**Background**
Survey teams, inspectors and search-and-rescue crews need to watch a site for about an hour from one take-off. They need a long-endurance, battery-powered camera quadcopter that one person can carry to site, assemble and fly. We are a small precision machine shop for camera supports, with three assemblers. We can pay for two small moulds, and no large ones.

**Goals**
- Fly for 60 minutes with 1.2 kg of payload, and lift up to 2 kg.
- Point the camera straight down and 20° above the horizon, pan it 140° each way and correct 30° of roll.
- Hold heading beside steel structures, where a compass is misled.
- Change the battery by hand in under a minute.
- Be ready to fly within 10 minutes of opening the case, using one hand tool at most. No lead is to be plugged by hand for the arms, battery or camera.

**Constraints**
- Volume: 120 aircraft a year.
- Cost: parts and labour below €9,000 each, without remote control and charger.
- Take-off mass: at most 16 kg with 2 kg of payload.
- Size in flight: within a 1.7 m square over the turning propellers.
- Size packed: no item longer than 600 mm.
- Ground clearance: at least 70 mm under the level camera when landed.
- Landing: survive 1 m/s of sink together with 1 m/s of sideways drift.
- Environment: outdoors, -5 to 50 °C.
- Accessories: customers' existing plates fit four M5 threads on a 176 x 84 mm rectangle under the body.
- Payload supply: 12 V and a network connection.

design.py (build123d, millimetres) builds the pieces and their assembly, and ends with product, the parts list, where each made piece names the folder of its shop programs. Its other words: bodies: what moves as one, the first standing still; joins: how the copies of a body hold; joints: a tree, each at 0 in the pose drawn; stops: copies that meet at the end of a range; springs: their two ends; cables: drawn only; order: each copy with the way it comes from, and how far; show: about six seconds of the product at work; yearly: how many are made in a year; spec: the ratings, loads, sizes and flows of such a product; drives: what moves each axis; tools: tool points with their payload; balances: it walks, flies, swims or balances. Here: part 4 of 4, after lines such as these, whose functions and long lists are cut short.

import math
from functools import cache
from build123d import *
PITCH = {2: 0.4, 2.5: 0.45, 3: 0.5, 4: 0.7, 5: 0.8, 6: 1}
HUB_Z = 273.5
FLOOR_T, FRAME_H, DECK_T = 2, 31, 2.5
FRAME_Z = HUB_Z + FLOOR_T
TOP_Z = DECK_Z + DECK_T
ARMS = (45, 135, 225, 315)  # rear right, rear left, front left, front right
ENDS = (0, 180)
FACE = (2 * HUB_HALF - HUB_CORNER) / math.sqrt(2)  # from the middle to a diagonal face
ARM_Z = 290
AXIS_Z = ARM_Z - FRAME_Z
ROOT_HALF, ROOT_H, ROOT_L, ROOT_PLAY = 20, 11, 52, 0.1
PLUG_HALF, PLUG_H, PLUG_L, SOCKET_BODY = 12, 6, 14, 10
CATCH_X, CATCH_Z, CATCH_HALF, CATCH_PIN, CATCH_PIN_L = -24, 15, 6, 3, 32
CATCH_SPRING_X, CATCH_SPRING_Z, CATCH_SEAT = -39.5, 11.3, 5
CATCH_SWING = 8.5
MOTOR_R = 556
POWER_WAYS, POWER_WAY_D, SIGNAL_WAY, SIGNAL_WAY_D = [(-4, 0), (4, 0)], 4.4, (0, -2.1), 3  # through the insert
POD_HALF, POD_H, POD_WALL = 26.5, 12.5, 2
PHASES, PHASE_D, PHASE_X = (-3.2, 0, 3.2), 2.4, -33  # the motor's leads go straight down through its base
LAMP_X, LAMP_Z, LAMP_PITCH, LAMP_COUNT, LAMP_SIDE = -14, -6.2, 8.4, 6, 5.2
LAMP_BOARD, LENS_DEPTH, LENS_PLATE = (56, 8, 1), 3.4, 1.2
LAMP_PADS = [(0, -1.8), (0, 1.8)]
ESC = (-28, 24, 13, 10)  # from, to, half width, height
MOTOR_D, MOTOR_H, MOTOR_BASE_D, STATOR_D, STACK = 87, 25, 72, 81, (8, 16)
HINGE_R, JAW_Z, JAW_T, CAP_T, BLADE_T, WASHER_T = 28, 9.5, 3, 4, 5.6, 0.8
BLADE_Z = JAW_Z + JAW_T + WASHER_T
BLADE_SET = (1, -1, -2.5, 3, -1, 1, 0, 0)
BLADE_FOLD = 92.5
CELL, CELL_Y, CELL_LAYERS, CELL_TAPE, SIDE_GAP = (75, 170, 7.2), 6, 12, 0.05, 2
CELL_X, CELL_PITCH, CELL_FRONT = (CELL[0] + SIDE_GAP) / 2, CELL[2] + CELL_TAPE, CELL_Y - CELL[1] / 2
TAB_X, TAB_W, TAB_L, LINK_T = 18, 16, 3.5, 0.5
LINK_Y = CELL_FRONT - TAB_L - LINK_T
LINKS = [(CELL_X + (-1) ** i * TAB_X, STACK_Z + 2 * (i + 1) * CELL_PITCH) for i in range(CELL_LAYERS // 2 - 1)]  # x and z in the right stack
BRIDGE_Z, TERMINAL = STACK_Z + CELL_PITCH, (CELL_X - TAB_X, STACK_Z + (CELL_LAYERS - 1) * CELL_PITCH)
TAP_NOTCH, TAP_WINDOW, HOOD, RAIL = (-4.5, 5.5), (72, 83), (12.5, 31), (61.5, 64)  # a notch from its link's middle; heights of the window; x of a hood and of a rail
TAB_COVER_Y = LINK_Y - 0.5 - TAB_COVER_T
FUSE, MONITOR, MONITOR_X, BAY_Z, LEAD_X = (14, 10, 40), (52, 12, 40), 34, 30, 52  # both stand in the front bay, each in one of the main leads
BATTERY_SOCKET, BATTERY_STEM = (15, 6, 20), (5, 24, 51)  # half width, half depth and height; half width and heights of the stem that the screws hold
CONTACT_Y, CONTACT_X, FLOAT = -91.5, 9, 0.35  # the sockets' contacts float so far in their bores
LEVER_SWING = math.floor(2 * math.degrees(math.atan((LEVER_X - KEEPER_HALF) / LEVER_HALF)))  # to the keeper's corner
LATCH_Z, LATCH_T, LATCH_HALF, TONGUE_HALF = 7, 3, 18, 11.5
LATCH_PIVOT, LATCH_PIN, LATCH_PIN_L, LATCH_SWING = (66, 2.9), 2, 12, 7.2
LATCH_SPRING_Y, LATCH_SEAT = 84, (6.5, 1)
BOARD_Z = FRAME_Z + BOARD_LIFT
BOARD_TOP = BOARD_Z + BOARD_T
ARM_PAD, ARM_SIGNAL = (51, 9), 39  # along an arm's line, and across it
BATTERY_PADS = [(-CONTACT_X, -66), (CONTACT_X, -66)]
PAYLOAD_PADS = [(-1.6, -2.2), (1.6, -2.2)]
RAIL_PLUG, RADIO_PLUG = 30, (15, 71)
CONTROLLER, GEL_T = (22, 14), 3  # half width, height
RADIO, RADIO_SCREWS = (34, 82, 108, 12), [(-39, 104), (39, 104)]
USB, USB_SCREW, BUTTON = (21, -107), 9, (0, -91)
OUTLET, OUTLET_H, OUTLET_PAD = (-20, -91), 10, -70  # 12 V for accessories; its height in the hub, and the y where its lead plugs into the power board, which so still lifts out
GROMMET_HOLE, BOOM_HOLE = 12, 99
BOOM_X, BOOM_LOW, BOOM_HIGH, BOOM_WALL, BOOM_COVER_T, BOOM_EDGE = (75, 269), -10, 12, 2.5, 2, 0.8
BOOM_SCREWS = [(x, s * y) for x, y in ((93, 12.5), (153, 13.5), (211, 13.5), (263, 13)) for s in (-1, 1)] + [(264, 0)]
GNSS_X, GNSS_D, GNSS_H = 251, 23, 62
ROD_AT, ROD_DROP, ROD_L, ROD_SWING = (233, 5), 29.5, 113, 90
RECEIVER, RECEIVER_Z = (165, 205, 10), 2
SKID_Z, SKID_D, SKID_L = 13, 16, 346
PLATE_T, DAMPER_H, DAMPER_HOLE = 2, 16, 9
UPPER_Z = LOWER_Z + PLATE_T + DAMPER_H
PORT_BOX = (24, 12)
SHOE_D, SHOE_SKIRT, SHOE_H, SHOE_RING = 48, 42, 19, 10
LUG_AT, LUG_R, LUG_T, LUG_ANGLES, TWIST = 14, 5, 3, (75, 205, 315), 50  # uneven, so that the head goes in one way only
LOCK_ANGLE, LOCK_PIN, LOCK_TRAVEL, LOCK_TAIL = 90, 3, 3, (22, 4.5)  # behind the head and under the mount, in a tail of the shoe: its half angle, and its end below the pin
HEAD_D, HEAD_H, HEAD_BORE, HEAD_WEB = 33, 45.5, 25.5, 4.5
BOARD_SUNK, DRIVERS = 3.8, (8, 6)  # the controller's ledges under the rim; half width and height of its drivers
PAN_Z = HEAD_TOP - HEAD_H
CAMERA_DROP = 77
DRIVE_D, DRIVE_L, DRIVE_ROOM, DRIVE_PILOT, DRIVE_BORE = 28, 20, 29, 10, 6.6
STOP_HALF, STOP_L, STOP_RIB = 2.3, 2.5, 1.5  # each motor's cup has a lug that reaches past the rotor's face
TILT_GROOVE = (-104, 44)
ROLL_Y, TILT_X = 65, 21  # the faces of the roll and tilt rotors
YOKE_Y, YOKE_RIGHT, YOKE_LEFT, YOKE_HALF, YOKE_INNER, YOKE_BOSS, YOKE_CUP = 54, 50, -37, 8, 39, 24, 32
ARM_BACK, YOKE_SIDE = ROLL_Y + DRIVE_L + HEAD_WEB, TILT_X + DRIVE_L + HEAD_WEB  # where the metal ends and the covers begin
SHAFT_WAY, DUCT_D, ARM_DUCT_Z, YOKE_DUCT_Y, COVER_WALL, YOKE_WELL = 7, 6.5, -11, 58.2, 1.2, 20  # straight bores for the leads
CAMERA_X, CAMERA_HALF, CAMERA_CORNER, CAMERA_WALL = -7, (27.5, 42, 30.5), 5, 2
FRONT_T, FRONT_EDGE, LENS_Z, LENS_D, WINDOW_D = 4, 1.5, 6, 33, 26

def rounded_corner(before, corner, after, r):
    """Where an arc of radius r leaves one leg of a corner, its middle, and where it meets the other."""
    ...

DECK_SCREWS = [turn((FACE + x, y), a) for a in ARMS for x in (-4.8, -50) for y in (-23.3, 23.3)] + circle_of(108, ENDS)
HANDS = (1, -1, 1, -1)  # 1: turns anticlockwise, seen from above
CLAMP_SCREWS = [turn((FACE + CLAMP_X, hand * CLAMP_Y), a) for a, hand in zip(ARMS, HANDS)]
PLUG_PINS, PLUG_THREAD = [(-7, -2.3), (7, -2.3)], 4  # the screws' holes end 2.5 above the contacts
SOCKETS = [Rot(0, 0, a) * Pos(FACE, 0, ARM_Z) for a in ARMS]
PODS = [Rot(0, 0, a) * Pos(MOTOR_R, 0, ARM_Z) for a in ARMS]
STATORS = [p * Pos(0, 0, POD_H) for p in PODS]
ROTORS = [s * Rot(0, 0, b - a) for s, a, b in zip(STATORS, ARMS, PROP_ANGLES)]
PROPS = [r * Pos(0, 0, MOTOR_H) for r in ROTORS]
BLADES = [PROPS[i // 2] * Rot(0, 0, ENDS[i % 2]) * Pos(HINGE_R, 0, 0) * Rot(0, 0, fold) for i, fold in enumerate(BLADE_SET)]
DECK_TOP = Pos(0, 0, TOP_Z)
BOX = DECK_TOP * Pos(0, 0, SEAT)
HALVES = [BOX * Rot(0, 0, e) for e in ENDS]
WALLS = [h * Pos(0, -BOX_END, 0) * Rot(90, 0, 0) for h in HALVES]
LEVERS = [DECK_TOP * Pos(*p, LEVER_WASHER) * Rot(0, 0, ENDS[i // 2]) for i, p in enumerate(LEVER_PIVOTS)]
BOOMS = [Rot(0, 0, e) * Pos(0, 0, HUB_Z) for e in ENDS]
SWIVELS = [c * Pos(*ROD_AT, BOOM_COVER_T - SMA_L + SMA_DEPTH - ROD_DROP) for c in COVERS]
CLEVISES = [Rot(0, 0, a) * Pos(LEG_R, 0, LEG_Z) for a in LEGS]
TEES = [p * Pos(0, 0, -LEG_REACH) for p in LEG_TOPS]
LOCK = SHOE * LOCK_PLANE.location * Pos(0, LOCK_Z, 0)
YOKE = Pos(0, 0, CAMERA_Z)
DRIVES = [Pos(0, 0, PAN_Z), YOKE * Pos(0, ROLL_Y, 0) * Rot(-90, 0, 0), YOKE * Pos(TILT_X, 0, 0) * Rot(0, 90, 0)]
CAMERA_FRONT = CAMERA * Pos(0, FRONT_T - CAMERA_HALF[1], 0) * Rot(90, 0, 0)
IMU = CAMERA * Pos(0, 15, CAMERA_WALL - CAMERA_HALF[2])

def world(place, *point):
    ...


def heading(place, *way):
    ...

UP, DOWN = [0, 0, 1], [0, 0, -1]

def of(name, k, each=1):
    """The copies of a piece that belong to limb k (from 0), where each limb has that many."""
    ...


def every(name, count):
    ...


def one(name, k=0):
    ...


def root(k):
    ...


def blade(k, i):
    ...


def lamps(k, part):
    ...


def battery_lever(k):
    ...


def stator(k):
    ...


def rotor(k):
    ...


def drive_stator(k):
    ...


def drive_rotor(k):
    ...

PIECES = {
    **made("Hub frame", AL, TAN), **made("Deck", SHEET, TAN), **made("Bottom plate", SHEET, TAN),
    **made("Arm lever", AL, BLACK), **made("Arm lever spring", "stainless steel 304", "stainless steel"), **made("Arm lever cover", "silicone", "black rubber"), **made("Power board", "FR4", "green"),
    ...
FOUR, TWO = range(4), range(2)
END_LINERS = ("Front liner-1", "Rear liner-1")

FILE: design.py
# The legs (ring pin) and the gimbal (twist lock, once its pin is pulled) come off by hand, and the dampers give; all count as part of the frame
BODIES = {
    "frame": ["Hub frame-1"],
    **{f"arm {k + 1}": [root(k), *[one(n, k) for n in ("Arm tube", "Arm plug", "Pod top", "Pod base", "Pod seal", "Thermal pad", "Speed controller")], *stator(k), *lamps(k, "lens"), *lamps(k, "lamp board"), *of("Lamp bezel", k, 2),
                        *of("Plug screw", k, 2), *of("Tube insert", k, 2), *of("Tube screw", k, 6), *of("Pod screw", k, 4), *of("Motor screw, thread lock", k, 4)] for k in FOUR},
    **{f"rotor {k + 1}": [*rotor(k), one("Propeller hub", k), one("Propeller cap", k), *of("Propeller screw, thread lock", k, 4), *of("Balance screw, thread lock", k, 2), *of("Blade washer", k, 4), *of("Blade bolt", k, 2), *of("Nut washer", k, 2), *of("Blade locknut", k, 2)] for k in FOUR},
    **{f"blade {k + 1}{'ab'[i]}": [blade(k, i)] for k in FOUR for i in TWO},
    **{f"arm lever {k + 1}": [one("Arm lever", k)] for k in FOUR},
    **{f"arm clamp {k + 1}": [one("Arm clamp screw", k)] for k in FOUR},
    "gimbal lock": ["Lock pin-1"],
    "battery": [c for name, count in (("Battery shell", 2), ("Shell nut", 12), ("Battery end plate", 2), ("End plate screw", 16), ("Lid strip", 1), ("End pad", 2), ("Battery fuse", 1), ("Cell", 24), ("Cell pad", 2), ("Side pad", 3), ("Cell link", 10), ("Bridge link", 1),
                                      ("Floor plate", 1), ("Floor pad", 1), ("Lid liner", 2), ("Tab cover", 1), ("Seat strip", 2), ("Front liner", 1), ("Rear liner", 1), ("Liner insert", 2), ("Battery stud", 4),
                                      ("Terminal link", 2), ("Battery connector", 1), ("Battery monitor", 1), ("Latch bracket", 2), ("Latch bracket screw", 4), ("Latch pin", 4), ("Latch spring", 2)) for c in every(name, count)],
    **{f"latch {k + 1}": [one("Latch lever", k), one("Latch grip", k), one("Latch knuckle", k), *of("Knuckle screw", k, 2), *of("Grip screw", k, 4)] for k in TWO},
    **{f"battery lever {k + 1}": [battery_lever(k)] for k in FOUR},
    **{f"rod antenna {k + 1}": [one("Rod antenna", k)] for k in TWO},
    "pan arm": ["Pan arm-1", "Pan arm cap-1", "Pan arm cap screw-1", "Pan arm cover-1", *every("Pan arm cover screw", 2), *drive_rotor(0), *drive_stator(1), *of("Gimbal rotor screw", 0, 4), *of("Gimbal stator screw", 1, 4)],
    "yoke": ["Yoke-1", "Yoke cover-1", *every("Yoke cover screw", 3), "Yoke strut-1", "Tilt bearing outer ring-1", *drive_rotor(1), *drive_stator(2), *of("Gimbal rotor screw", 1, 4), *of("Gimbal stator screw", 2, 4), *every("Strut screw", 2)],
    "camera": ["Camera body-1", "Camera block-1", "Camera front-1", "Camera heat pad-1", "Camera window-1", "Inertial sensor board-1", "Tilt pin-1", "Tilt bearing inner ring-1", *drive_rotor(2), *of("Gimbal rotor screw", 4, 2),
               *every("Camera screw", 4), *every("Front insert", 4), *every("Front screw", 4)],
}

# glue is epoxy on tubes, studs and the floor plate, sealing adhesive on the lid strip, the end liners and the arm lever covers, and retaining compound on the tilt bearing;
# A soft bead of silicone, which carries no load, closes the end liners' rims to the shells and the connector; it is left undrawn
JOINS = [
    *[[c, "Bottom plate-1", "press"] for c in every("Boom nut", 6) + every("Board standoff", 4)],
    *[[c, "Bottom plate-1", "stake"] for c in every("Accessory nut", 4)],
    *[[c, "Bottom plate-1", "snap"] for c in every("Grommet", 3)],
    *[[c, "Deck-1", "glue"] for c in every("Arm lever cover", 4)],
    *[[c, other, "glue"] for c in every("Gel pad", 4) for other in ("Power board-1", "Flight controller-1")],
    *[[one("Arm tube", k), other, "glue"] for k in FOUR for other in (root(k), one("Pod top", k), *of("Tube insert", k, 2))],
    *[[one("Thermal pad", k), one(other, k), "glue"] for k in FOUR for other in ("Pod base", "Speed controller")],
    *[[lens, other, "glue"] for k in FOUR for lens, board in zip(lamps(k, "lens"), lamps(k, "lamp board")) for other in (one("Pod base", k), board)],
    *[[c, one("Battery shell", k), "press"] for k in TWO for c in of("Shell nut", k, 6)],
    *[[a, b, "glue"] for k in TWO for stack in [["Floor pad-1", *of("Cell", k, CELL_LAYERS), one("Cell pad", k)]] for a, b in zip(stack, stack[1:])],
    *[[one("Side pad", k), one("Cell", k * CELL_LAYERS + 5), "glue"] for k in TWO],
    *[[one(name, k), one("Battery shell", k), "glue"] for k in TWO for name in ("Lid liner", "Seat strip")],
    *[[one("Pod seal", k), one("Pod top", k), "snap"] for k in FOUR],
    *[[c, one("Pod base", k), "glue"] for k in FOUR for c in of("Lamp bezel", k, 2)],
    *[[c, one("Battery shell", k), "glue"] for k in TWO for c in ("Floor plate-1", "Lid strip-1", *of("Battery stud", k, 2))],
    *[[liner, one("Battery end plate", k), "glue"] for k, liner in enumerate(END_LINERS)],
    *[[c, "Rear liner-1", "press"] for c in every("Liner insert", 2)],
    ["Side pad-3", "Cell-6", "glue"], ["Floor pad-1", "Floor plate-1", "glue"], ["Connector gasket-1", "Deck connector-1", "glue"],
    *[[c, "Rear liner-1", "glue"] for c in every("End pad", 2)],
    ["Battery fuse-1", "Tab cover-1", "glue"], ["Battery monitor-1", "Tab cover-1", "glue"],
    *[[one("Cell link", 5 * k + i), one("Cell", k * CELL_LAYERS + 2 * i + j), "solder"] for k in TWO for i in range(5) for j in FOUR],
    *[["Bridge link-1", one("Cell", k * CELL_LAYERS + j), "solder"] for k in TWO for j in TWO],
    *[[one("Terminal link", k), one("Cell", (k + 1) * CELL_LAYERS - 1 - j), "solder"] for k in TWO for j in TWO],
    *[[c, one("Latch bracket", k), "press"] for k in TWO for c in of("Latch pin", k, 2)],
    *[[c, one("Boom", k), "press"] for k in TWO for c in of("Cover insert", k, len(BOOM_SCREWS)) + of("Receiver insert", k, 2)],
    *[[one("Leg plug", k), one("Leg tube", k), "glue"] for k in TWO],
    *[[one("Skid tee", k), one(tube, k), "glue"] for k in TWO for tube in ("Leg tube", "Skid tube")],
    *[[c, one("Skid tube", k), "press"] for k in TWO for c in of("Skid end", k, 2)],
    *[[one("Leg pin", k), one("Leg bracket", k), "snap"] for k in TWO],
    *[[c, plate, "snap"] for c in every("Damper", 8) for plate in ("Lower damper plate-1", "Upper damper plate-1")],
    *[[c, "Camera body-1", "press"] for c in every("Front insert", 4)],
    ["Tilt bearing outer ring-1", "Yoke strut-1", "glue"], ["Tilt pin-1", "Camera body-1", "glue"], ["Tilt pin-1", "Tilt bearing inner ring-1", "press"],
    ["Inertial sensor board-1", "Camera body-1", "glue"], ["Camera window-1", "Camera front-1", "glue"], ["Camera heat pad-1", "Camera front-1", "glue"],
]


def joint(name, on, place, point, axis, span=None, kind="hinge", moves=None, **more):
    return {"name": name, "type": kind, "on": on, "moves": moves or name, "at": world(place, *point), "axis": heading(place, *axis), **({"range": span} if span else {}), **more}


ORIGIN = (0, 0, 0)
BATTERY_FREE = {**{f"battery lever {k + 1}": 90 for k in FOUR}, **{f"latch {k + 1}": LATCH_SWING for k in TWO}}
BATTERY_OFF, CLAMP_SLACK, CLAMP_OUT = {**BATTERY_FREE, "battery": 40}, 3 * 360, 10 * 360
# The gimbal's ranges end where the lugs meet; its controller stays within 160 of pan, 40 of roll, and 90 down to 30 up
LUG_ANGLE = math.degrees(math.asin(2 * STOP_HALF / DRIVE_ROOM))
PAN_STOP = 180 - LUG_ANGLE - math.degrees(math.asin(2 * STOP_RIB / DRIVE_ROOM))
ROLL_STOP = math.degrees(math.acos(2 * YOKE_HALF / DRIVE_ROOM)) - LUG_ANGLE
TILT_STOPS = [TILT_GROOVE[0] + LUG_ANGLE, TILT_GROOVE[1] - LUG_ANGLE]
JOINTS = [
    *[joint(f"arm lever {k + 1}", "frame", SOCKETS[k], (CATCH_X, 0, CATCH_Z), (0, 1, 0), [0, CATCH_SWING]) for k in FOUR],
    *[joint(f"arm {k + 1}", "frame", SOCKETS[k], ORIGIN, (1, 0, 0), [0, ROOT_L + 10], "slide", comes_out=True, after={**BATTERY_OFF, f"arm clamp {k + 1}": CLAMP_SLACK, f"arm lever {k + 1}": CATCH_SWING},
            holds_by=[one("Arm clamp screw", k), root(k)]) for k in FOUR],
    # a clamp screw is flush only when its arm is home and tight. A quarter turn out it meets the battery's stud, so it can't work loose in flight;
    # from there on it resists the battery levers, and from 1.4 turns neither they nor the latches catch
    *[joint(f"arm clamp {k + 1}", "frame", DECK_TOP, (*CLAMP_SCREWS[k], -5), UP, [0, CLAMP_OUT], "screw", pitch=PITCH[5], comes_out=True, after=BATTERY_OFF) for k in FOUR],
    *[joint(f"rotor {k + 1}", f"arm {k + 1}", ROTORS[k], (0, 0, MOTOR_H / 2), (0, 0, HANDS[k])) for k in FOUR],
    *[joint(f"blade {k + 1}{'ab'[i]}", f"rotor {k + 1}", BLADES[2 * k + i], (0, 0, BLADE_Z + BLADE_T / 2), UP, [s * BLADE_FOLD - BLADE_SET[2 * k + i] for s in (-1, 1)], holds_by=[one("Blade washer", 4 * k + 2 * i), blade(k, i)]) for k in FOUR for i in TWO],
    *[joint(f"battery lever {k + 1}", "frame", LEVERS[k], (0, 0, 5), (DOWN, UP)[k % 2], [0, LEVER_SWING], holds_by=[one("Wave washer", k), battery_lever(k)]) for k in FOUR],
    # shut, the latches and levers hold the battery; once they are open it is in the hands
    joint("battery", "frame", BOX, ORIGIN, UP, [0, 40], "slide", comes_out=True, holds_by="hand", after=BATTERY_FREE),
    *[joint(f"latch {k + 1}", "battery", WALLS[k], (0, *LATCH_PIVOT), (-1, 0, 0), [0, LATCH_SWING]) for k in TWO],
    *[joint(f"rod antenna {k + 1}", "frame", SWIVELS[k], (0, -10, 0), (0, -1, 0), [0, ROD_SWING], holds_by=[one("Rod antenna base", k), one("Rod antenna", k)]) for k in TWO],
    joint("gimbal lock", "frame", LOCK, (0, 0, SHOE_SKIRT / 2), UP, [0, LOCK_TRAVEL], "slide", holds_by=["Lock plunger-1", "Lock pin-1"]),
    joint("pan", "frame", DRIVES[0], ORIGIN, UP, [-PAN_STOP, PAN_STOP], moves="pan arm"),
    joint("roll", "pan arm", YOKE, (0, ROLL_Y, 0), (0, 1, 0), [-ROLL_STOP, ROLL_STOP], moves="yoke"),
    joint("tilt", "yoke", YOKE, (TILT_X, 0, 0), (-1, 0, 0), TILT_STOPS, moves="camera"),
]

STOPS = [
    *[{"joint": f"arm lever {k + 1}", "at": angle, "between": [one("Arm lever", k), other]} for k in FOUR for angle, other in ((0, root(k)), (CATCH_SWING, "Deck-1"))],
    *[{"joint": f"arm {k + 1}", "at": 0, "between": [root(k), "Hub frame-1"]} for k in FOUR],
    *[{"joint": f"blade {k + 1}{'ab'[i]}", "at": s * BLADE_FOLD - BLADE_SET[2 * k + i], "between": [blade(k, i), one("Propeller hub", k)]} for k in FOUR for i in TWO for s in (-1, 1)],
    *[{"joint": f"battery lever {k + 1}", "at": angle, "between": [battery_lever(k), one(other, k // 2)]} for k in FOUR for angle, other in ((0, "Battery end plate"), (LEVER_SWING, "Keeper"))],
    {"joint": "battery", "at": 0, "between": ["Seat strip-1", "Deck-1"]},
    *[{"joint": f"arm clamp {k + 1}", "at": 0, "between": [one("Arm clamp screw", k), root(k)]} for k in FOUR],
    *[{"joint": "gimbal lock", "at": end, "between": ["Lock pin-1", other]} for end, other in ((0, "Gimbal head-1"), (LOCK_TRAVEL, "Lock plunger-1"))],
    *[{"joint": name, "at": angle, "between": pair} for name, angles, pair in (("pan", (-PAN_STOP, PAN_STOP), ["Pan arm-1", "Gimbal head-1"]), ("roll", (-ROLL_STOP, ROLL_STOP), ["Yoke-1", "Pan arm-1"]),
                                                                              ("tilt", TILT_STOPS, ["Camera body-1", "Yoke-1"])) for angle in angles],
    *[{"joint": f"latch {k + 1}", "at": angle, "between": [one("Latch lever", k), one(other, k)]} for k in TWO for angle, other in ((0, "Keeper"), (LATCH_SWING, "Latch bracket"))],
]

SPRINGS = [
    *[{"copy": one("Arm lever spring", k), "from": ["frame", world(SOCKETS[k], CATCH_SPRING_X, 0, FRAME_H - AXIS_Z)], "to": [f"arm lever {k + 1}", world(SOCKETS[k], CATCH_SPRING_X, 0, CATCH_SPRING_Z)]} for k in FOUR],
    *[{"copy": one("Latch spring", k), "from": ["battery", world(WALLS[k], 0, LATCH_SPRING_Y, -LATCH_SEAT[1])], "to": [f"latch {k + 1}", world(WALLS[k], 0, LATCH_SPRING_Y, LATCH_Z + LATCH_T)]} for k in TWO],
]


# ---------------------------------------------------------------- order of assembly

def put(copies, way=None, travel=40, **more):
    return {"put": [copies] if isinstance(copies, str) else copies, **({"from": way, "travel": travel} if way else {}), **more}


def group(name, steps, way, travel=60, **more):
    return [{"group": name, "steps": steps}, put("@" + name, way, travel, **more)]


def floor_steps():
    return [put("Bottom plate-1"), put(every("Boom nut", 6), UP), put(every("Board standoff", 4) + every("Accessory nut", 4), DOWN), put(every("Grommet", 3), UP),
            put(every("Mount post", 4), DOWN), put(every("Post screw", 4), UP), put(["Radio-1", "USB socket-1", "Accessory outlet-1"], UP), put(every("Fitting screw", 4), DOWN),
            put(["Arming button-1", "Outlet nut-1"], DOWN), put("Button nut-1", UP)]


def harness_steps():
    """The power board is soldered to its five connectors on the bench; they go into the open hub together, and lift out so for service."""
    return [put(["Power board-1", "Deck connector-1", *every("Arm socket", 4)], UP), put(every("Board screw", 4) + every("Socket screw", 8) + every("Connector screw", 2), UP),
            put(every("Gel pad", 4), UP), put("Flight controller-1", UP)]


def boom_steps(k):
    cover = [put(one("Boom cover", k)), put(one("Antenna jack", 2 * k + 1), UP), put(one("Jack nut", 2 * k + 1), DOWN), put([one("Rod antenna base", k), one("Rod antenna", k)], DOWN)]
    return [put(one("Boom", k)), put(of("Cover insert", k, len(BOOM_SCREWS)) + of("Receiver insert", k, 2), DOWN), put([one("Satellite receiver", k), one("Antenna jack", 2 * k)], DOWN), put(of("Receiver screw", k, 2), DOWN),
            put(one("Jack nut", 2 * k), UP), put(one("Satellite antenna", k), UP), *group(f"boom cover {k + 1}", cover, DOWN), put(of("Cover screw", k, len(BOOM_SCREWS)), DOWN)]


def leg_steps(k):
    along = lambda *way: heading(TEES[k], *way)
    return [put(one("Skid tee", k)), put(one("Leg tube", k), along(0, 0, 1)), put(one("Leg plug", k), along(0, 0, 1)), put(one("Skid tube", k), along(0, 1, 0), SKID_L / 2 + 30), put(one("Tee screw", k), along(1, 0, 0)),
            put(one("Skid end", 2 * k), along(0, -1, 0)), put(one("Skid end", 2 * k + 1), along(0, 1, 0))]


def leg_fitting(k):
    near, far = heading(CLEVISES[k], 0, 1, 0), heading(CLEVISES[k], 0, -1, 0)
    return [put(one("Leg bracket", k), DOWN), put(of("Leg bracket screw", k, 4), DOWN), put(one("Leg bolt", k), near, 30), put(one("Leg locknut", k), far, 10),
            *group(f"leg {k + 1}", leg_steps(k), heading(CLEVISES[k], 1, 0, 0)), put([one("Leg pin", k), one("Leg pin ring", k)], far, 30)]


def arm_steps(k):
    along = lambda *way: heading(SOCKETS[k], *way)
    screws, lenses = of("Tube screw", k, 6), lamps(k, "lens")
    top = [put(one("Pod top", k)), put(one("Pod seal", k), UP), put(stator(k) + rotor(k), UP), put(of("Motor screw, thread lock", k, 4), DOWN)]
    base = [put(one("Pod base", k)), *[{"put": [lens], "path": [along(0, 4 * s, 0), [0, 0, 20]]} for lens, s in zip(lenses, (1, -1))], put(lamps(k, "lamp board") + [one("Thermal pad", k)], UP), put(one("Speed controller", k), UP),
            *[put(bezel, along(0, -s, 0)) for bezel, s in zip(of("Lamp bezel", k, 2), (1, -1))]]
    return [put(one("Arm tube", k)), put(one("Tube insert", 2 * k), along(-1, 0, 0), 50), put(one("Tube insert", 2 * k + 1), along(1, 0, 0)), put(root(k), along(-1, 0, 0), 60), put(screws[0:2], along(0, -1, 0)), put(screws[2:4], along(0, 1, 0)), put(screws[4], UP), put(one("Arm plug", k), along(-1, 0, 0)), put(of("Plug screw", k, 2), UP),
            *group(f"pod top {k + 1}", top, UP), put(screws[5], UP), *group(f"pod base {k + 1}", base, DOWN), put(of("Pod screw", k, 4), DOWN)]


def propeller_steps(k):
    washers = of("Blade washer", k, 4)
    return [put(one("Propeller hub", k)), put(washers[0::2], UP), put([blade(k, i) for i in TWO], UP), put(washers[1::2], UP), put(one("Propeller cap", k), UP), put(of("Blade bolt", k, 2), UP), put(of("Nut washer", k, 2), DOWN), put(of("Blade locknut", k, 2), DOWN),
            *[put(screw, heading(PROPS[k], 0, s, 0)) for screw, s in zip(of("Balance screw, thread lock", k, 2), (-1, 1))]]


def mount_steps():
    plate = [put("Upper damper plate-1"), put(every("Plate screw", 8), DOWN), put(every("Plate nut", 8), UP), put("Payload port-1", UP)]
    shoe = [put("Gimbal shoe-1"), put("Shoe shim-1", UP), put("Shoe spring-1", UP), put("Shoe shim-2", UP), *group("upper plate", plate, UP), put(every("Shoe screw", 3), UP)]
    return [put("Lower damper plate-1"), put(every("Damper", 8), UP), *group("shoe", shoe, UP)]


def gimbal_steps():
    left, right, front, back = [-1, 0, 0], [1, 0, 0], [0, -1, 0], [0, 1, 0]
    motor = lambda k: drive_stator(k) + drive_rotor(k)
    camera = [put("Camera body-1"), put(every("Front insert", 4), front), put("Tilt pin-1", left), {"put": ["Inertial sensor board-1"], "path": [[0, 0, 10], [0, -80, 0]]}, put(motor(2), right), put(of("Gimbal rotor screw", 4, 2), left, 15),
              put("Camera block-1", front, 90), put(every("Camera screw", 4), back), *group("camera face", [put("Camera front-1"), put("Camera heat pad-1", back)], front), put(every("Front screw", 4), front), put("Camera window-1", front)]
    strut = [put("Yoke strut-1"), put(["Tilt bearing outer ring-1", "Tilt bearing inner ring-1"], right)]
    return [put("Gimbal head-1"), put(motor(0), DOWN), put(of("Gimbal stator screw", 0, 4), UP), put("Gimbal controller-1", UP), put(every("Controller screw", 3), UP),
            put("Pan arm-1", DOWN), put(of("Gimbal rotor screw", 0, 4), DOWN), put("Pan arm cap-1", DOWN), put("Pan arm cap screw-1", DOWN), put(motor(1), front), put(of("Gimbal stator screw", 1, 4), back),
            put("Yoke-1", front, 60), put(of("Gimbal rotor screw", 1, 4), front),
            *group("camera", camera, left, 100), put(of("Gimbal stator screw", 2, 4), right), *group("strut", strut, left), put(every("Strut screw", 2), left),
            put("Pan arm cover-1", back), put(every("Pan arm cover screw", 2), back), put("Yoke cover-1", right), put(every("Yoke cover screw", 3), right)]


def cell_stack(k):
    first, *cells = of("Cell", k, CELL_LAYERS)
    return [put(first), *[put(c, UP) for c in cells], put(of("Cell link", k, 5) + [one("Terminal link", k)], [0, -1, 0])]


def battery_shell(k):
    nuts = of("Shell nut", k, 6)
    return [put(one("Battery shell", k)), put(nuts[:3], heading(HALVES[k], 0, 1, 0)), put(nuts[3:], heading(HALVES[k], 0, -1, 0)), put(one("Lid liner", k), heading(HALVES[k], -1, 0, 0), 90), put(of("Battery stud", k, 2), DOWN)]

def end_wall(k):
    out, inward, screws = heading(WALLS[k], 0, 0, 1), heading(WALLS[k], 0, 0, -1), of("End plate screw", k, 8)
    inside = ([put("Front liner-1", inward), put("Battery connector-1", inward)],
              group("rear liner", [put("Rear liner-1"), put(every("Liner insert", 2), out), put(every("End pad", 2), inward)], inward))[k]
    return group(f"end wall {k + 1}", [put(one("Battery end plate", k)), *inside, put(screws[6:], out), put(one("Latch bracket", k), out), put(of("Latch bracket screw", k, 2), out)], out)


def latch_fitting(k):
    along = lambda *way: heading(WALLS[k], *way)
    out, pins = along(0, 0, 1), of("Latch pin", k, 2)
    lever = [put(one("Latch lever", k)), put(one("Latch knuckle", k), along(0, 0, -1)), put(one("Latch grip", k), out), put(of("Knuckle screw", k, 2) + of("Grip screw", k, 4), out)]
    return [put(one("Latch spring", k), out), *group(f"latch lever {k + 1}", lever, out), put(pins[0], along(-1, 0, 0), 20), put(pins[1], along(1, 0, 0), 20)]


def battery_steps():
    """The end walls go on first, so that their leads are joined in the open; the shells then close the box from the sides."""
    left, right, front = [-1, 0, 0], [1, 0, 0], [0, -1, 0]
    return [*cell_stack(0), put("Side pad-3", left), *group("second stack", cell_stack(1), left), put("Bridge link-1", front), put("Tab cover-1", front), put(["Battery fuse-1", "Battery monitor-1"], front),
            put("Floor pad-1", DOWN), put("Floor plate-1", DOWN), put(every("Cell pad", 2), UP), put("Side pad-1", right), put("Side pad-2", left), *end_wall(0), *end_wall(1), put("Lid strip-1", UP),
            *group("right shell", battery_shell(0), right, 100), *group("left shell", battery_shell(1), left, 100),
            *[put(of("End plate screw", k, 8)[:6], heading(WALLS[k], 0, 0, 1)) for k in TWO], put(every("Seat strip", 2), DOWN)]


ORDER = [
    put("Hub frame-1"), put(every("Clamp thread insert", 4), UP), *group("floor", floor_steps(), DOWN), put(every("Bottom screw, thread lock", 8), DOWN), *harness_steps(),
    *[s for k in TWO for s in (*group(f"boom {k + 1}", boom_steps(k), DOWN, 100), put(of("Boom screw", k, 3), DOWN))],
    *group("mount", mount_steps(), DOWN), put(of("Post screw", 1, 4), DOWN),
    *[s for k in FOUR for s in group(f"whole arm {k + 1}", arm_steps(k), heading(SOCKETS[k], 1, 0, 0), 70)],
    *[s for k in FOUR for s in group(f"rocker {k + 1}", [put(one("Arm lever", k)), put(one("Arm lever pin", k), heading(SOCKETS[k], 0, 1, 0))], UP)], put(every("Arm lever spring", 4), UP),
    put("Deck-1", UP), put(every("Deck screw", len(DECK_SCREWS)), UP), put(["Connector gasket-1", *every("Arm lever cover", 4), *every("Arm clamp screw", 4)], UP),
    put(every("Keeper", 2), UP), put(every("Keeper screw", 4), UP),
    *leg_fitting(0), *leg_fitting(1),
    *group("gimbal", gimbal_steps(), DOWN, 40, turn={"at": [0, 0, PAN_Z], "axis": UP, "angle": -TWIST}), put(["Lock plunger-1", "Lock pin-1"], heading(LOCK, *UP), 50),
    *group("battery pack", battery_steps(), UP), *latch_fitting(0), *latch_fitting(1),
    put(every("Lever washer", 4), UP), put(every("Wave washer", 4), UP), *[put(battery_lever(k), heading(LEVERS[k], 0, -1, 0)) for k in FOUR], put(every("Lever screw", 4), UP),
    *[s for k in FOUR for s in (*group(f"propeller {k + 1}", propeller_steps(k), UP), put(of("Propeller screw, thread lock", k, 4), UP))],
]


# ---------------------------------------------------------------- cables

def cable(d, colour, bodies, way, place=Location()):
    """A cable along a polyline, its corners bent to 3.2 diameters; bodies: one for all, or one for each point."""
    points = [Vector(world(place, *p)) for p in way]
    bodies = [bodies] * len(way) if isinstance(bodies, str) else bodies
    ahead = [list((b - a).normalized()) for a, b in zip(points, points[1:])]
    through = [[bodies[0], list(points[0]), ahead[0]]]
    for i in range(1, len(points) - 1):
        if Vector(ahead[i - 1]).get_angle(Vector(ahead[i])) < 1:
            through.append([bodies[i], list(points[i]), ahead[i]])
        else:
            start, _, end = rounded_corner(*points[i - 1:i + 2], 3.2 * d)
            through += [[bodies[i], list(start), ahead[i - 1]], [bodies[i], list(end), ahead[i]]]
    return {"d": d, "finish": colour + " rubber", "through": through + [[bodies[-1], list(points[-1]), ahead[-1]]]}


def arm_cables(k):
    body, plug = f"arm {k + 1}", FACE - MOTOR_R + PLUG_L - ROOT_L
    socket, pad_z = FACE - ROOT_L - ROOT_PLAY - SOCKET_BODY, BOARD_TOP - ARM_Z
    line, lamp = Rot(0, 0, ARMS[k]) * Pos(0, 0, ARM_Z), POD_HALF - POD_WALL - LENS_DEPTH - LAMP_BOARD[2]
    poles, (pin_y, pin_z), way = ((1, "red"), (-1, "black")), PLUG_PINS[1], POWER_WAYS[1][0]
    return [
        *[cable(3.5, colour, "frame", [(socket, s * pin_y, pin_z), (ARM_PAD[0] + 7, s * 8, pin_z), (ARM_PAD[0], s * ARM_PAD[1], pad_z)], line) for s, colour in poles],
        cable(2.5, "grey", "frame", [(socket, 0, 2.5), (ARM_SIGNAL, 0, 2.5), (ARM_SIGNAL, 0, pad_z)], line),
        *[cable(3.5, colour, body, [(plug, s * pin_y, pin_z), (plug + 3, s * pin_y, pin_z), (plug + 16, s * way, 0), (-62, s * way, 0), (-42, s * 9.5, -6.5), (ESC[0], s * 9.5, -6.5)], PODS[k]) for s, colour in poles],
        cable(2.5, "grey", body, [(plug, 0, 2.5), (plug + 8, 0, 2.5), (plug + 30, *SIGNAL_WAY), (-62, *SIGNAL_WAY), (-49, 0, -8), (ESC[0], 0, -8)], PODS[k]),
        *[cable(PHASE_D, "black", body, [(PHASE_X, y, POD_H + STACK[0] - 2.5), (PHASE_X, y, POD_H), (PHASE_X, y, -2), (ESC[0] + 16, y, -2)], PODS[k]) for y in PHASES],
        *[cable(1, colour, body, [(LAMP_X, s * ESC[2], LAMP_Z + z), (LAMP_X, s * lamp, LAMP_Z + z)], PODS[k]) for s in (-1, 1) for (_, z), colour in zip(LAMP_PADS, ("black", "red"))],
    ]


def boom_cables(k):
    s, low, board = (1, -1)[k], BOOM_LOW + 4.5, RECEIVER_Z - 2
    port = BOARD_TOP + GEL_T + 8.5 - HUB_Z
    return [
        cable(2.5, "grey", "frame", [(CONTROLLER[0], -12, port), (40, -12, port + 4), (70, -1.6, port + 4), (BOOM_HOLE - 1, -1.6, port + 4), (BOOM_HOLE - 1, -1.6, low + 2), (135, -1.6, low + 2), (152, 3, board), (RECEIVER[0], 3, board)], BOOMS[k]),
        cable(2, "#b5763c", "frame", [(RECEIVER[1], -4, board), (215, -4, board), (232, 0, BOOM_HIGH - BOOM_WALL - 5), (GNSS_X - 8, 0, BOOM_HIGH - BOOM_WALL - 5)], BOOMS[k]),
        cable(2, "#b5763c", "frame", [(s * 23, RADIO[1], FRAME_Z + 8), (s * 23, 68, FRAME_Z + 26), (s * 23, 40, FRAME_Z + 28), (s * 45, s * 1.6 + 10, FRAME_Z + 28), (s * (BOOM_HOLE - 1), s * 1.6, FRAME_Z + 28), (s * (BOOM_HOLE - 1), s * 1.6, HUB_Z + low),
                                      (s * 130, s * ROD_AT[1], HUB_Z + low), (s * (ROD_AT[0] - 8), s * ROD_AT[1], HUB_Z + BOOM_LOW + 5)]),
    ]


def hub_cables():
    half, port, plug = CONTROLLER[0], BOARD_TOP + GEL_T + 5, CONTACT_Y + 6
    box_top, under = UPPER_Z + PLATE_T + PORT_BOX[1], FRAME_Z + 3.6
    return [
        *[cable(5.5, colour, "frame", [(x, plug, TOP_Z - 8.5), (x, y, TOP_Z - 8.5), (x, y, BOARD_TOP)]) for (x, y), colour in zip(BATTERY_PADS, ("black", "red"))],
        *[cable(2, "red" if a in ENDS else "grey", "frame", [(half, 0, port), (RAIL_PLUG, 0, port), (RAIL_PLUG, 0, BOARD_TOP)], Rot(0, 0, a)) for a in (0, 180, 270)],
        cable(1.5, "grey", "frame", [(0, plug, TOP_Z - 8.5), (0, -45, TOP_Z - 8.5), (0, -30, port + 4), (0, -half, port + 4)]),
        *[cable(1.2, colour, "frame", [(RADIO_PLUG[0] + x, RADIO_PLUG[1], BOARD_TOP), (RADIO_PLUG[0] + x, RADIO_PLUG[1], BOARD_TOP + 12), (RADIO_PLUG[0] + x, RADIO[1] + 3, BOARD_TOP + 12), (RADIO_PLUG[0] + x, RADIO[1] + 3, FRAME_Z + RADIO[3])]) for x, colour in ((-0.7, "red"), (0.7, "black"))],
        cable(2, "grey", "frame", [(0, half, port + 4), (0, 34, port + 9), (0, RADIO[1] + 8, port + 9), (0, RADIO[1] + 8, FRAME_Z + RADIO[3])]),
        cable(2.5, "black", "frame", [(18, -half, port + 3), (18, -40, port + 8), (28, -80, port + 4), (USB[0], USB[1], port + 4), (*USB, FRAME_Z + 9)]),
        *[cable(1, colour, "frame", [(x - 6, -half, port + 3), (x, -50, port + 4), (x, BUTTON[1], port + 1), (x, BUTTON[1], HUB_Z + 11)]) for x, colour in ((-0.8, "red"), (0.8, "black"))],
        *[cable(1.6, colour, "frame", [(OUTLET[0] + x, OUTLET_PAD, BOARD_TOP), (OUTLET[0] + x, OUTLET_PAD, BOARD_TOP + 12), (OUTLET[0] + x, OUTLET[1], BOARD_TOP + 12), (OUTLET[0] + x, OUTLET[1], FRAME_Z + OUTLET_H)]) for x, colour in ((-1, "red"), (1, "black"))],
        *[cable(1.6, colour, "frame", [(x, y, BOARD_Z), (x, y, box_top + 8), (x, y - 14, box_top + 8), (x, y - 14, box_top)]) for (x, y), colour in zip(PAYLOAD_PADS, ("black", "red"))],
        cable(2.2, "#3060b0", "frame", [(8, RADIO[1], under), (8, 50, under), (0, 25, under), (0, 0, under), (0, 0, box_top + 8), (0, 18, box_top + 8), (0, 18, box_top)]),
    ]


def tap_cables(s):
    """The taps of one stack, each fused at its link. The lower ones rise side by side in the trunk; all leave by the window and go down into the monitor."""
    y, top, (window, lintel), lane = LINK_Y + LINK_T / 2, BAY_Z + MONITOR[2], TAP_WINDOW, 1.2
    edge = lambda x: x + math.copysign(TAB_W / 2, CELL_X - x)
    rising = [(LINKS[3], -2), (LINKS[1], -1), (LINKS[0], 1), (LINKS[2], 2)] + [((TERMINAL[0], BRIDGE_Z), 0)] * (s < 0)
    level = [((TERMINAL[0], lintel - 1), -1), (LINKS[4], 1)]
    cables = []
    for (x, z), n in rising + level:
        trunk, high = s * (CELL_X + n * lane), max(z, window + 2)
        out = TAB_COVER_Y - 7 - (n * lane if s > 0 else 2 * (z > window))
        inlet = trunk if s < 0 else -15 - 5 * (z > window)
        way = [(s * edge(x), y, z), (trunk, y, z), (trunk, y, high), (trunk, out, high), (inlet, out, high), (inlet, out, top)]
        cables.append(cable(1, "white", "battery", list(dict.fromkeys(way)), BOX))
    return cables


def battery_cables():
    (x, z), top, y = TERMINAL, BAY_Z + FUSE[2], TAB_COVER_Y - FUSE[1] / 2 - 1
    half, _, high = BATTERY_SOCKET
    over, under, probe = z + 2, BAY_Z - 18, TAP_WINDOW[0] + 4.3
    return [
        *[cable(5.5, colour, "battery", way, BOX) for s, colour in ((1, "red"), (-1, "black"))
          for way in ([(s * (x - 3), LINK_Y - 2.75, over), (s * LEAD_X, y, over), (s * LEAD_X, y, top)], [(s * LEAD_X, y, BAY_Z), (s * LEAD_X, y, under), (s * half, y, under)])],
        *tap_cables(1), *tap_cables(-1),
        cable(1.2, "yellow", "battery", [(-CELL_X, CELL_FRONT, probe), (-CELL_X, y - 4.8, probe), (-CELL_X, y - 4.8, top)], BOX),  # thermistor
        cable(1.5, "grey", "battery", [(4 - half, y, BAY_Z), (4 - half, y, high)], BOX),
    ]


def gimbal_cables():
    """A motor lead and an encoder lead to each axis, and the camera's lead, each with plugs that pass the shafts and bores.
    Each has its lane (x, n) in the pan arm; the three that go on turn a quarter in the roll shaft, and lie flat along the yoke."""
    board, drop, face, pilot = HEAD_H - BOARD_SUNK - DRIVERS[1], -CAMERA_DROP, DRIVE_L + 1, (DRIVE_PILOT + DRIVE_BORE) / 4
    back, side, leads = ARM_BACK + 3.1, YOKE_SIDE + 1.6, ((-1, 1.6, "black"), (1, 1.4, "grey"))
    arm = lambda x, n: [(x, n, board), (x, n, 10), (x, n, 0), (x, n, ARM_DUCT_Z + n), (x, back + n, ARM_DUCT_Z + n)]
    yoke = lambda x: [(x, back, drop), (x, ROLL_Y + 18, drop), (0.7 * x, ROLL_Y + 11, drop + 0.7 * x), (0, ROLL_Y + 3, drop + x), (0, YOKE_DUCT_Y, drop + x), (side, YOKE_DUCT_Y, drop + x)]
    on = lambda *counts: [name for name, count in zip(("frame", "pan arm", "yoke", "camera"), counts) for _ in range(count)]
    return [
        *[cable(d, colour, "frame", [(0, s * pilot, board), (0, s * pilot, face)], DRIVES[0]) for s, d, colour in leads],
        *[cable(d, colour, on(2, 5), [*arm(0.9 * s, -1.75), (0.9 * s, back - 1.75, drop + pilot), (0.9 * s, ROLL_Y + face - 0.4, drop + pilot)], DRIVES[0]) for s, d, colour in leads],
        *[cable(d, colour, on(2, 6, 5), [*arm(2 * s, 0), *yoke(2 * s), (side, -3.6, drop + 2 * s), (TILT_X + face - 0.1, -3.6, drop + 2 * s)], DRIVES[0]) for s, d, colour in leads],
        cable(2.2, "#3060b0", on(2, 6, 5, 2), [*arm(0, 0), *yoke(0), (side, 0, drop), (TILT_X + 12, 0, drop), (TILT_X, 0, drop), (CAMERA_X + 17.5, 0, drop)], DRIVES[0]),
        cable(1.2, "grey", "camera", [(0, 7, 4), (0, 7, CAMERA_HALF[2] - CAMERA_WALL - 15)], IMU),
    ]


# Rails
#   44.4 V (50.4 full), 24 A in hover, 100 A peak: cells, links, 10 AWG pair with the 100 A fuse in plus and the monitor in minus, anti-spark connector, power board with shunt.
#     The pack is charged off the aircraft through the same connector and leads, at 13.5 A (27 A at the most).
#     The connector's pins enter at one end of the battery only, so it can't be reversed.
#   5 V A and 5 V B, 1.5 A each: two converters on the power board, one lead each to the flight controller, which feeds the receivers.
#   12 V A, 5 A: a converter on the power board for the radio (0.6 A) and the lamps (0.3 A); each arm's lamps are behind a 0.25 A fuse.
#   12 V B, 5 A: a converter of its own and a 6.3 A fuse for the payload port; the gimbal takes 4.5 A and its camera 0.3 A at the most.
#   12 V C, 3 A: a converter of its own and a 4 A fuse for the accessory outlet.
# Loads and inputs
#   Rotor motors, 25 A peak each: 60 A controller in the pod, three phase leads; 14 AWG pair and a four-core lead (throttle, lamps) through the arm's connector.
#   Lamp boards: a pair each from the controller's lamp terminals.
#   Pan, roll and tilt motors with their encoders: gimbal controller, a three-phase lead and an encoder lead each through the hollow shafts; camera and inertial sensor by one more.
#   Satellite receivers and compasses: flight controller, one lead each; coaxial cable to the upright antennas. Radio: coaxial cable to each rod antenna, network cable to the payload port.
#   Battery monitor: a fused tap from each of the 13 links, a thermistor on the cells, data lead through the connector. It balances the groups, and its switch
#     in the minus lead cuts the charge on over-voltage, over-current or heat. The switch can't cut the discharge: in flight the monitor calls for a landing.
#   Arming button and USB socket: flight controller.
#   The motor stop is on the remote; lifting the battery cuts everything.
CABLES = [*[c for k in FOUR for c in arm_cables(k)], *boom_cables(0), *boom_cables(1), *hub_cables(), *battery_cables(), *gimbal_cables()]

product = {
    "name": "Long-endurance camera quadcopter",
    "yearly": 120,
    "pieces": PIECES,
    "bodies": BODIES,
    "joins": JOINS,
    "joints": JOINTS,
    "stops": STOPS,
    "springs": SPRINGS,
    "drives": [
        *[{"joint": f"rotor {k + 1}", "by": [one("Motor windings", k), one("Motor magnets", k)], "rated": 1.6, "peak": 2.5, "speed": 3400 * 6, "brake": False} for k in FOUR],
        *[{"joint": name, "by": [one("Gimbal motor windings", k), one("Gimbal motor rotor", k)], "rated": 0.1, "peak": 0.2, "speed": 120, "brake": False} for k, name in enumerate(("pan", "roll", "tilt"))],
    ],
    "tools": [{"on": "Gimbal shoe-1", "at": [0, 0, UPPER_Z - SHOE_H], "payload_kg": 2}, {"on": "Camera front-1", "at": world(CAMERA_FRONT, 0, LENS_Z, FRONT_T), "payload_kg": 0}],
    "balances": True,
    "cables": CABLES,
    "order": ORDER,
    "show": [
        {"move": {**{f"rotor {k + 1}": 360 for k in FOUR}, "tilt": 25, "rod antenna 1": ROD_SWING, "rod antenna 2": ROD_SWING}, "seconds": 1.2},
        {"move": {**{f"rotor {k + 1}": 1440 for k in FOUR}, "pan": -110, "roll": 20, "tilt": -30}, "seconds": 1.5, "steady": True},
        {"move": {**{f"rotor {k + 1}": 2880 for k in FOUR}, "pan": 110, "roll": -20, "tilt": -85}, "seconds": 2, "steady": True},
        {"move": {**{f"rotor {k + 1}": 3600 for k in FOUR}, "pan": 0, "roll": 0, "tilt": 0, "rod antenna 1": 0, "rod antenna 2": 0}, "seconds": 1.5},
    ],
    "spec": {"grams": 11800, "volts": 44.4, "watts": 1100, "run_hours": 0.93, "celsius": [-5, 50], "use": "outdoor", "rpm": 2300,
             "loads": [{"on": "Pod top-1", "newtons": 70, "way": UP, "at": world(STATORS[0], 0, 0, 0)}]},
}
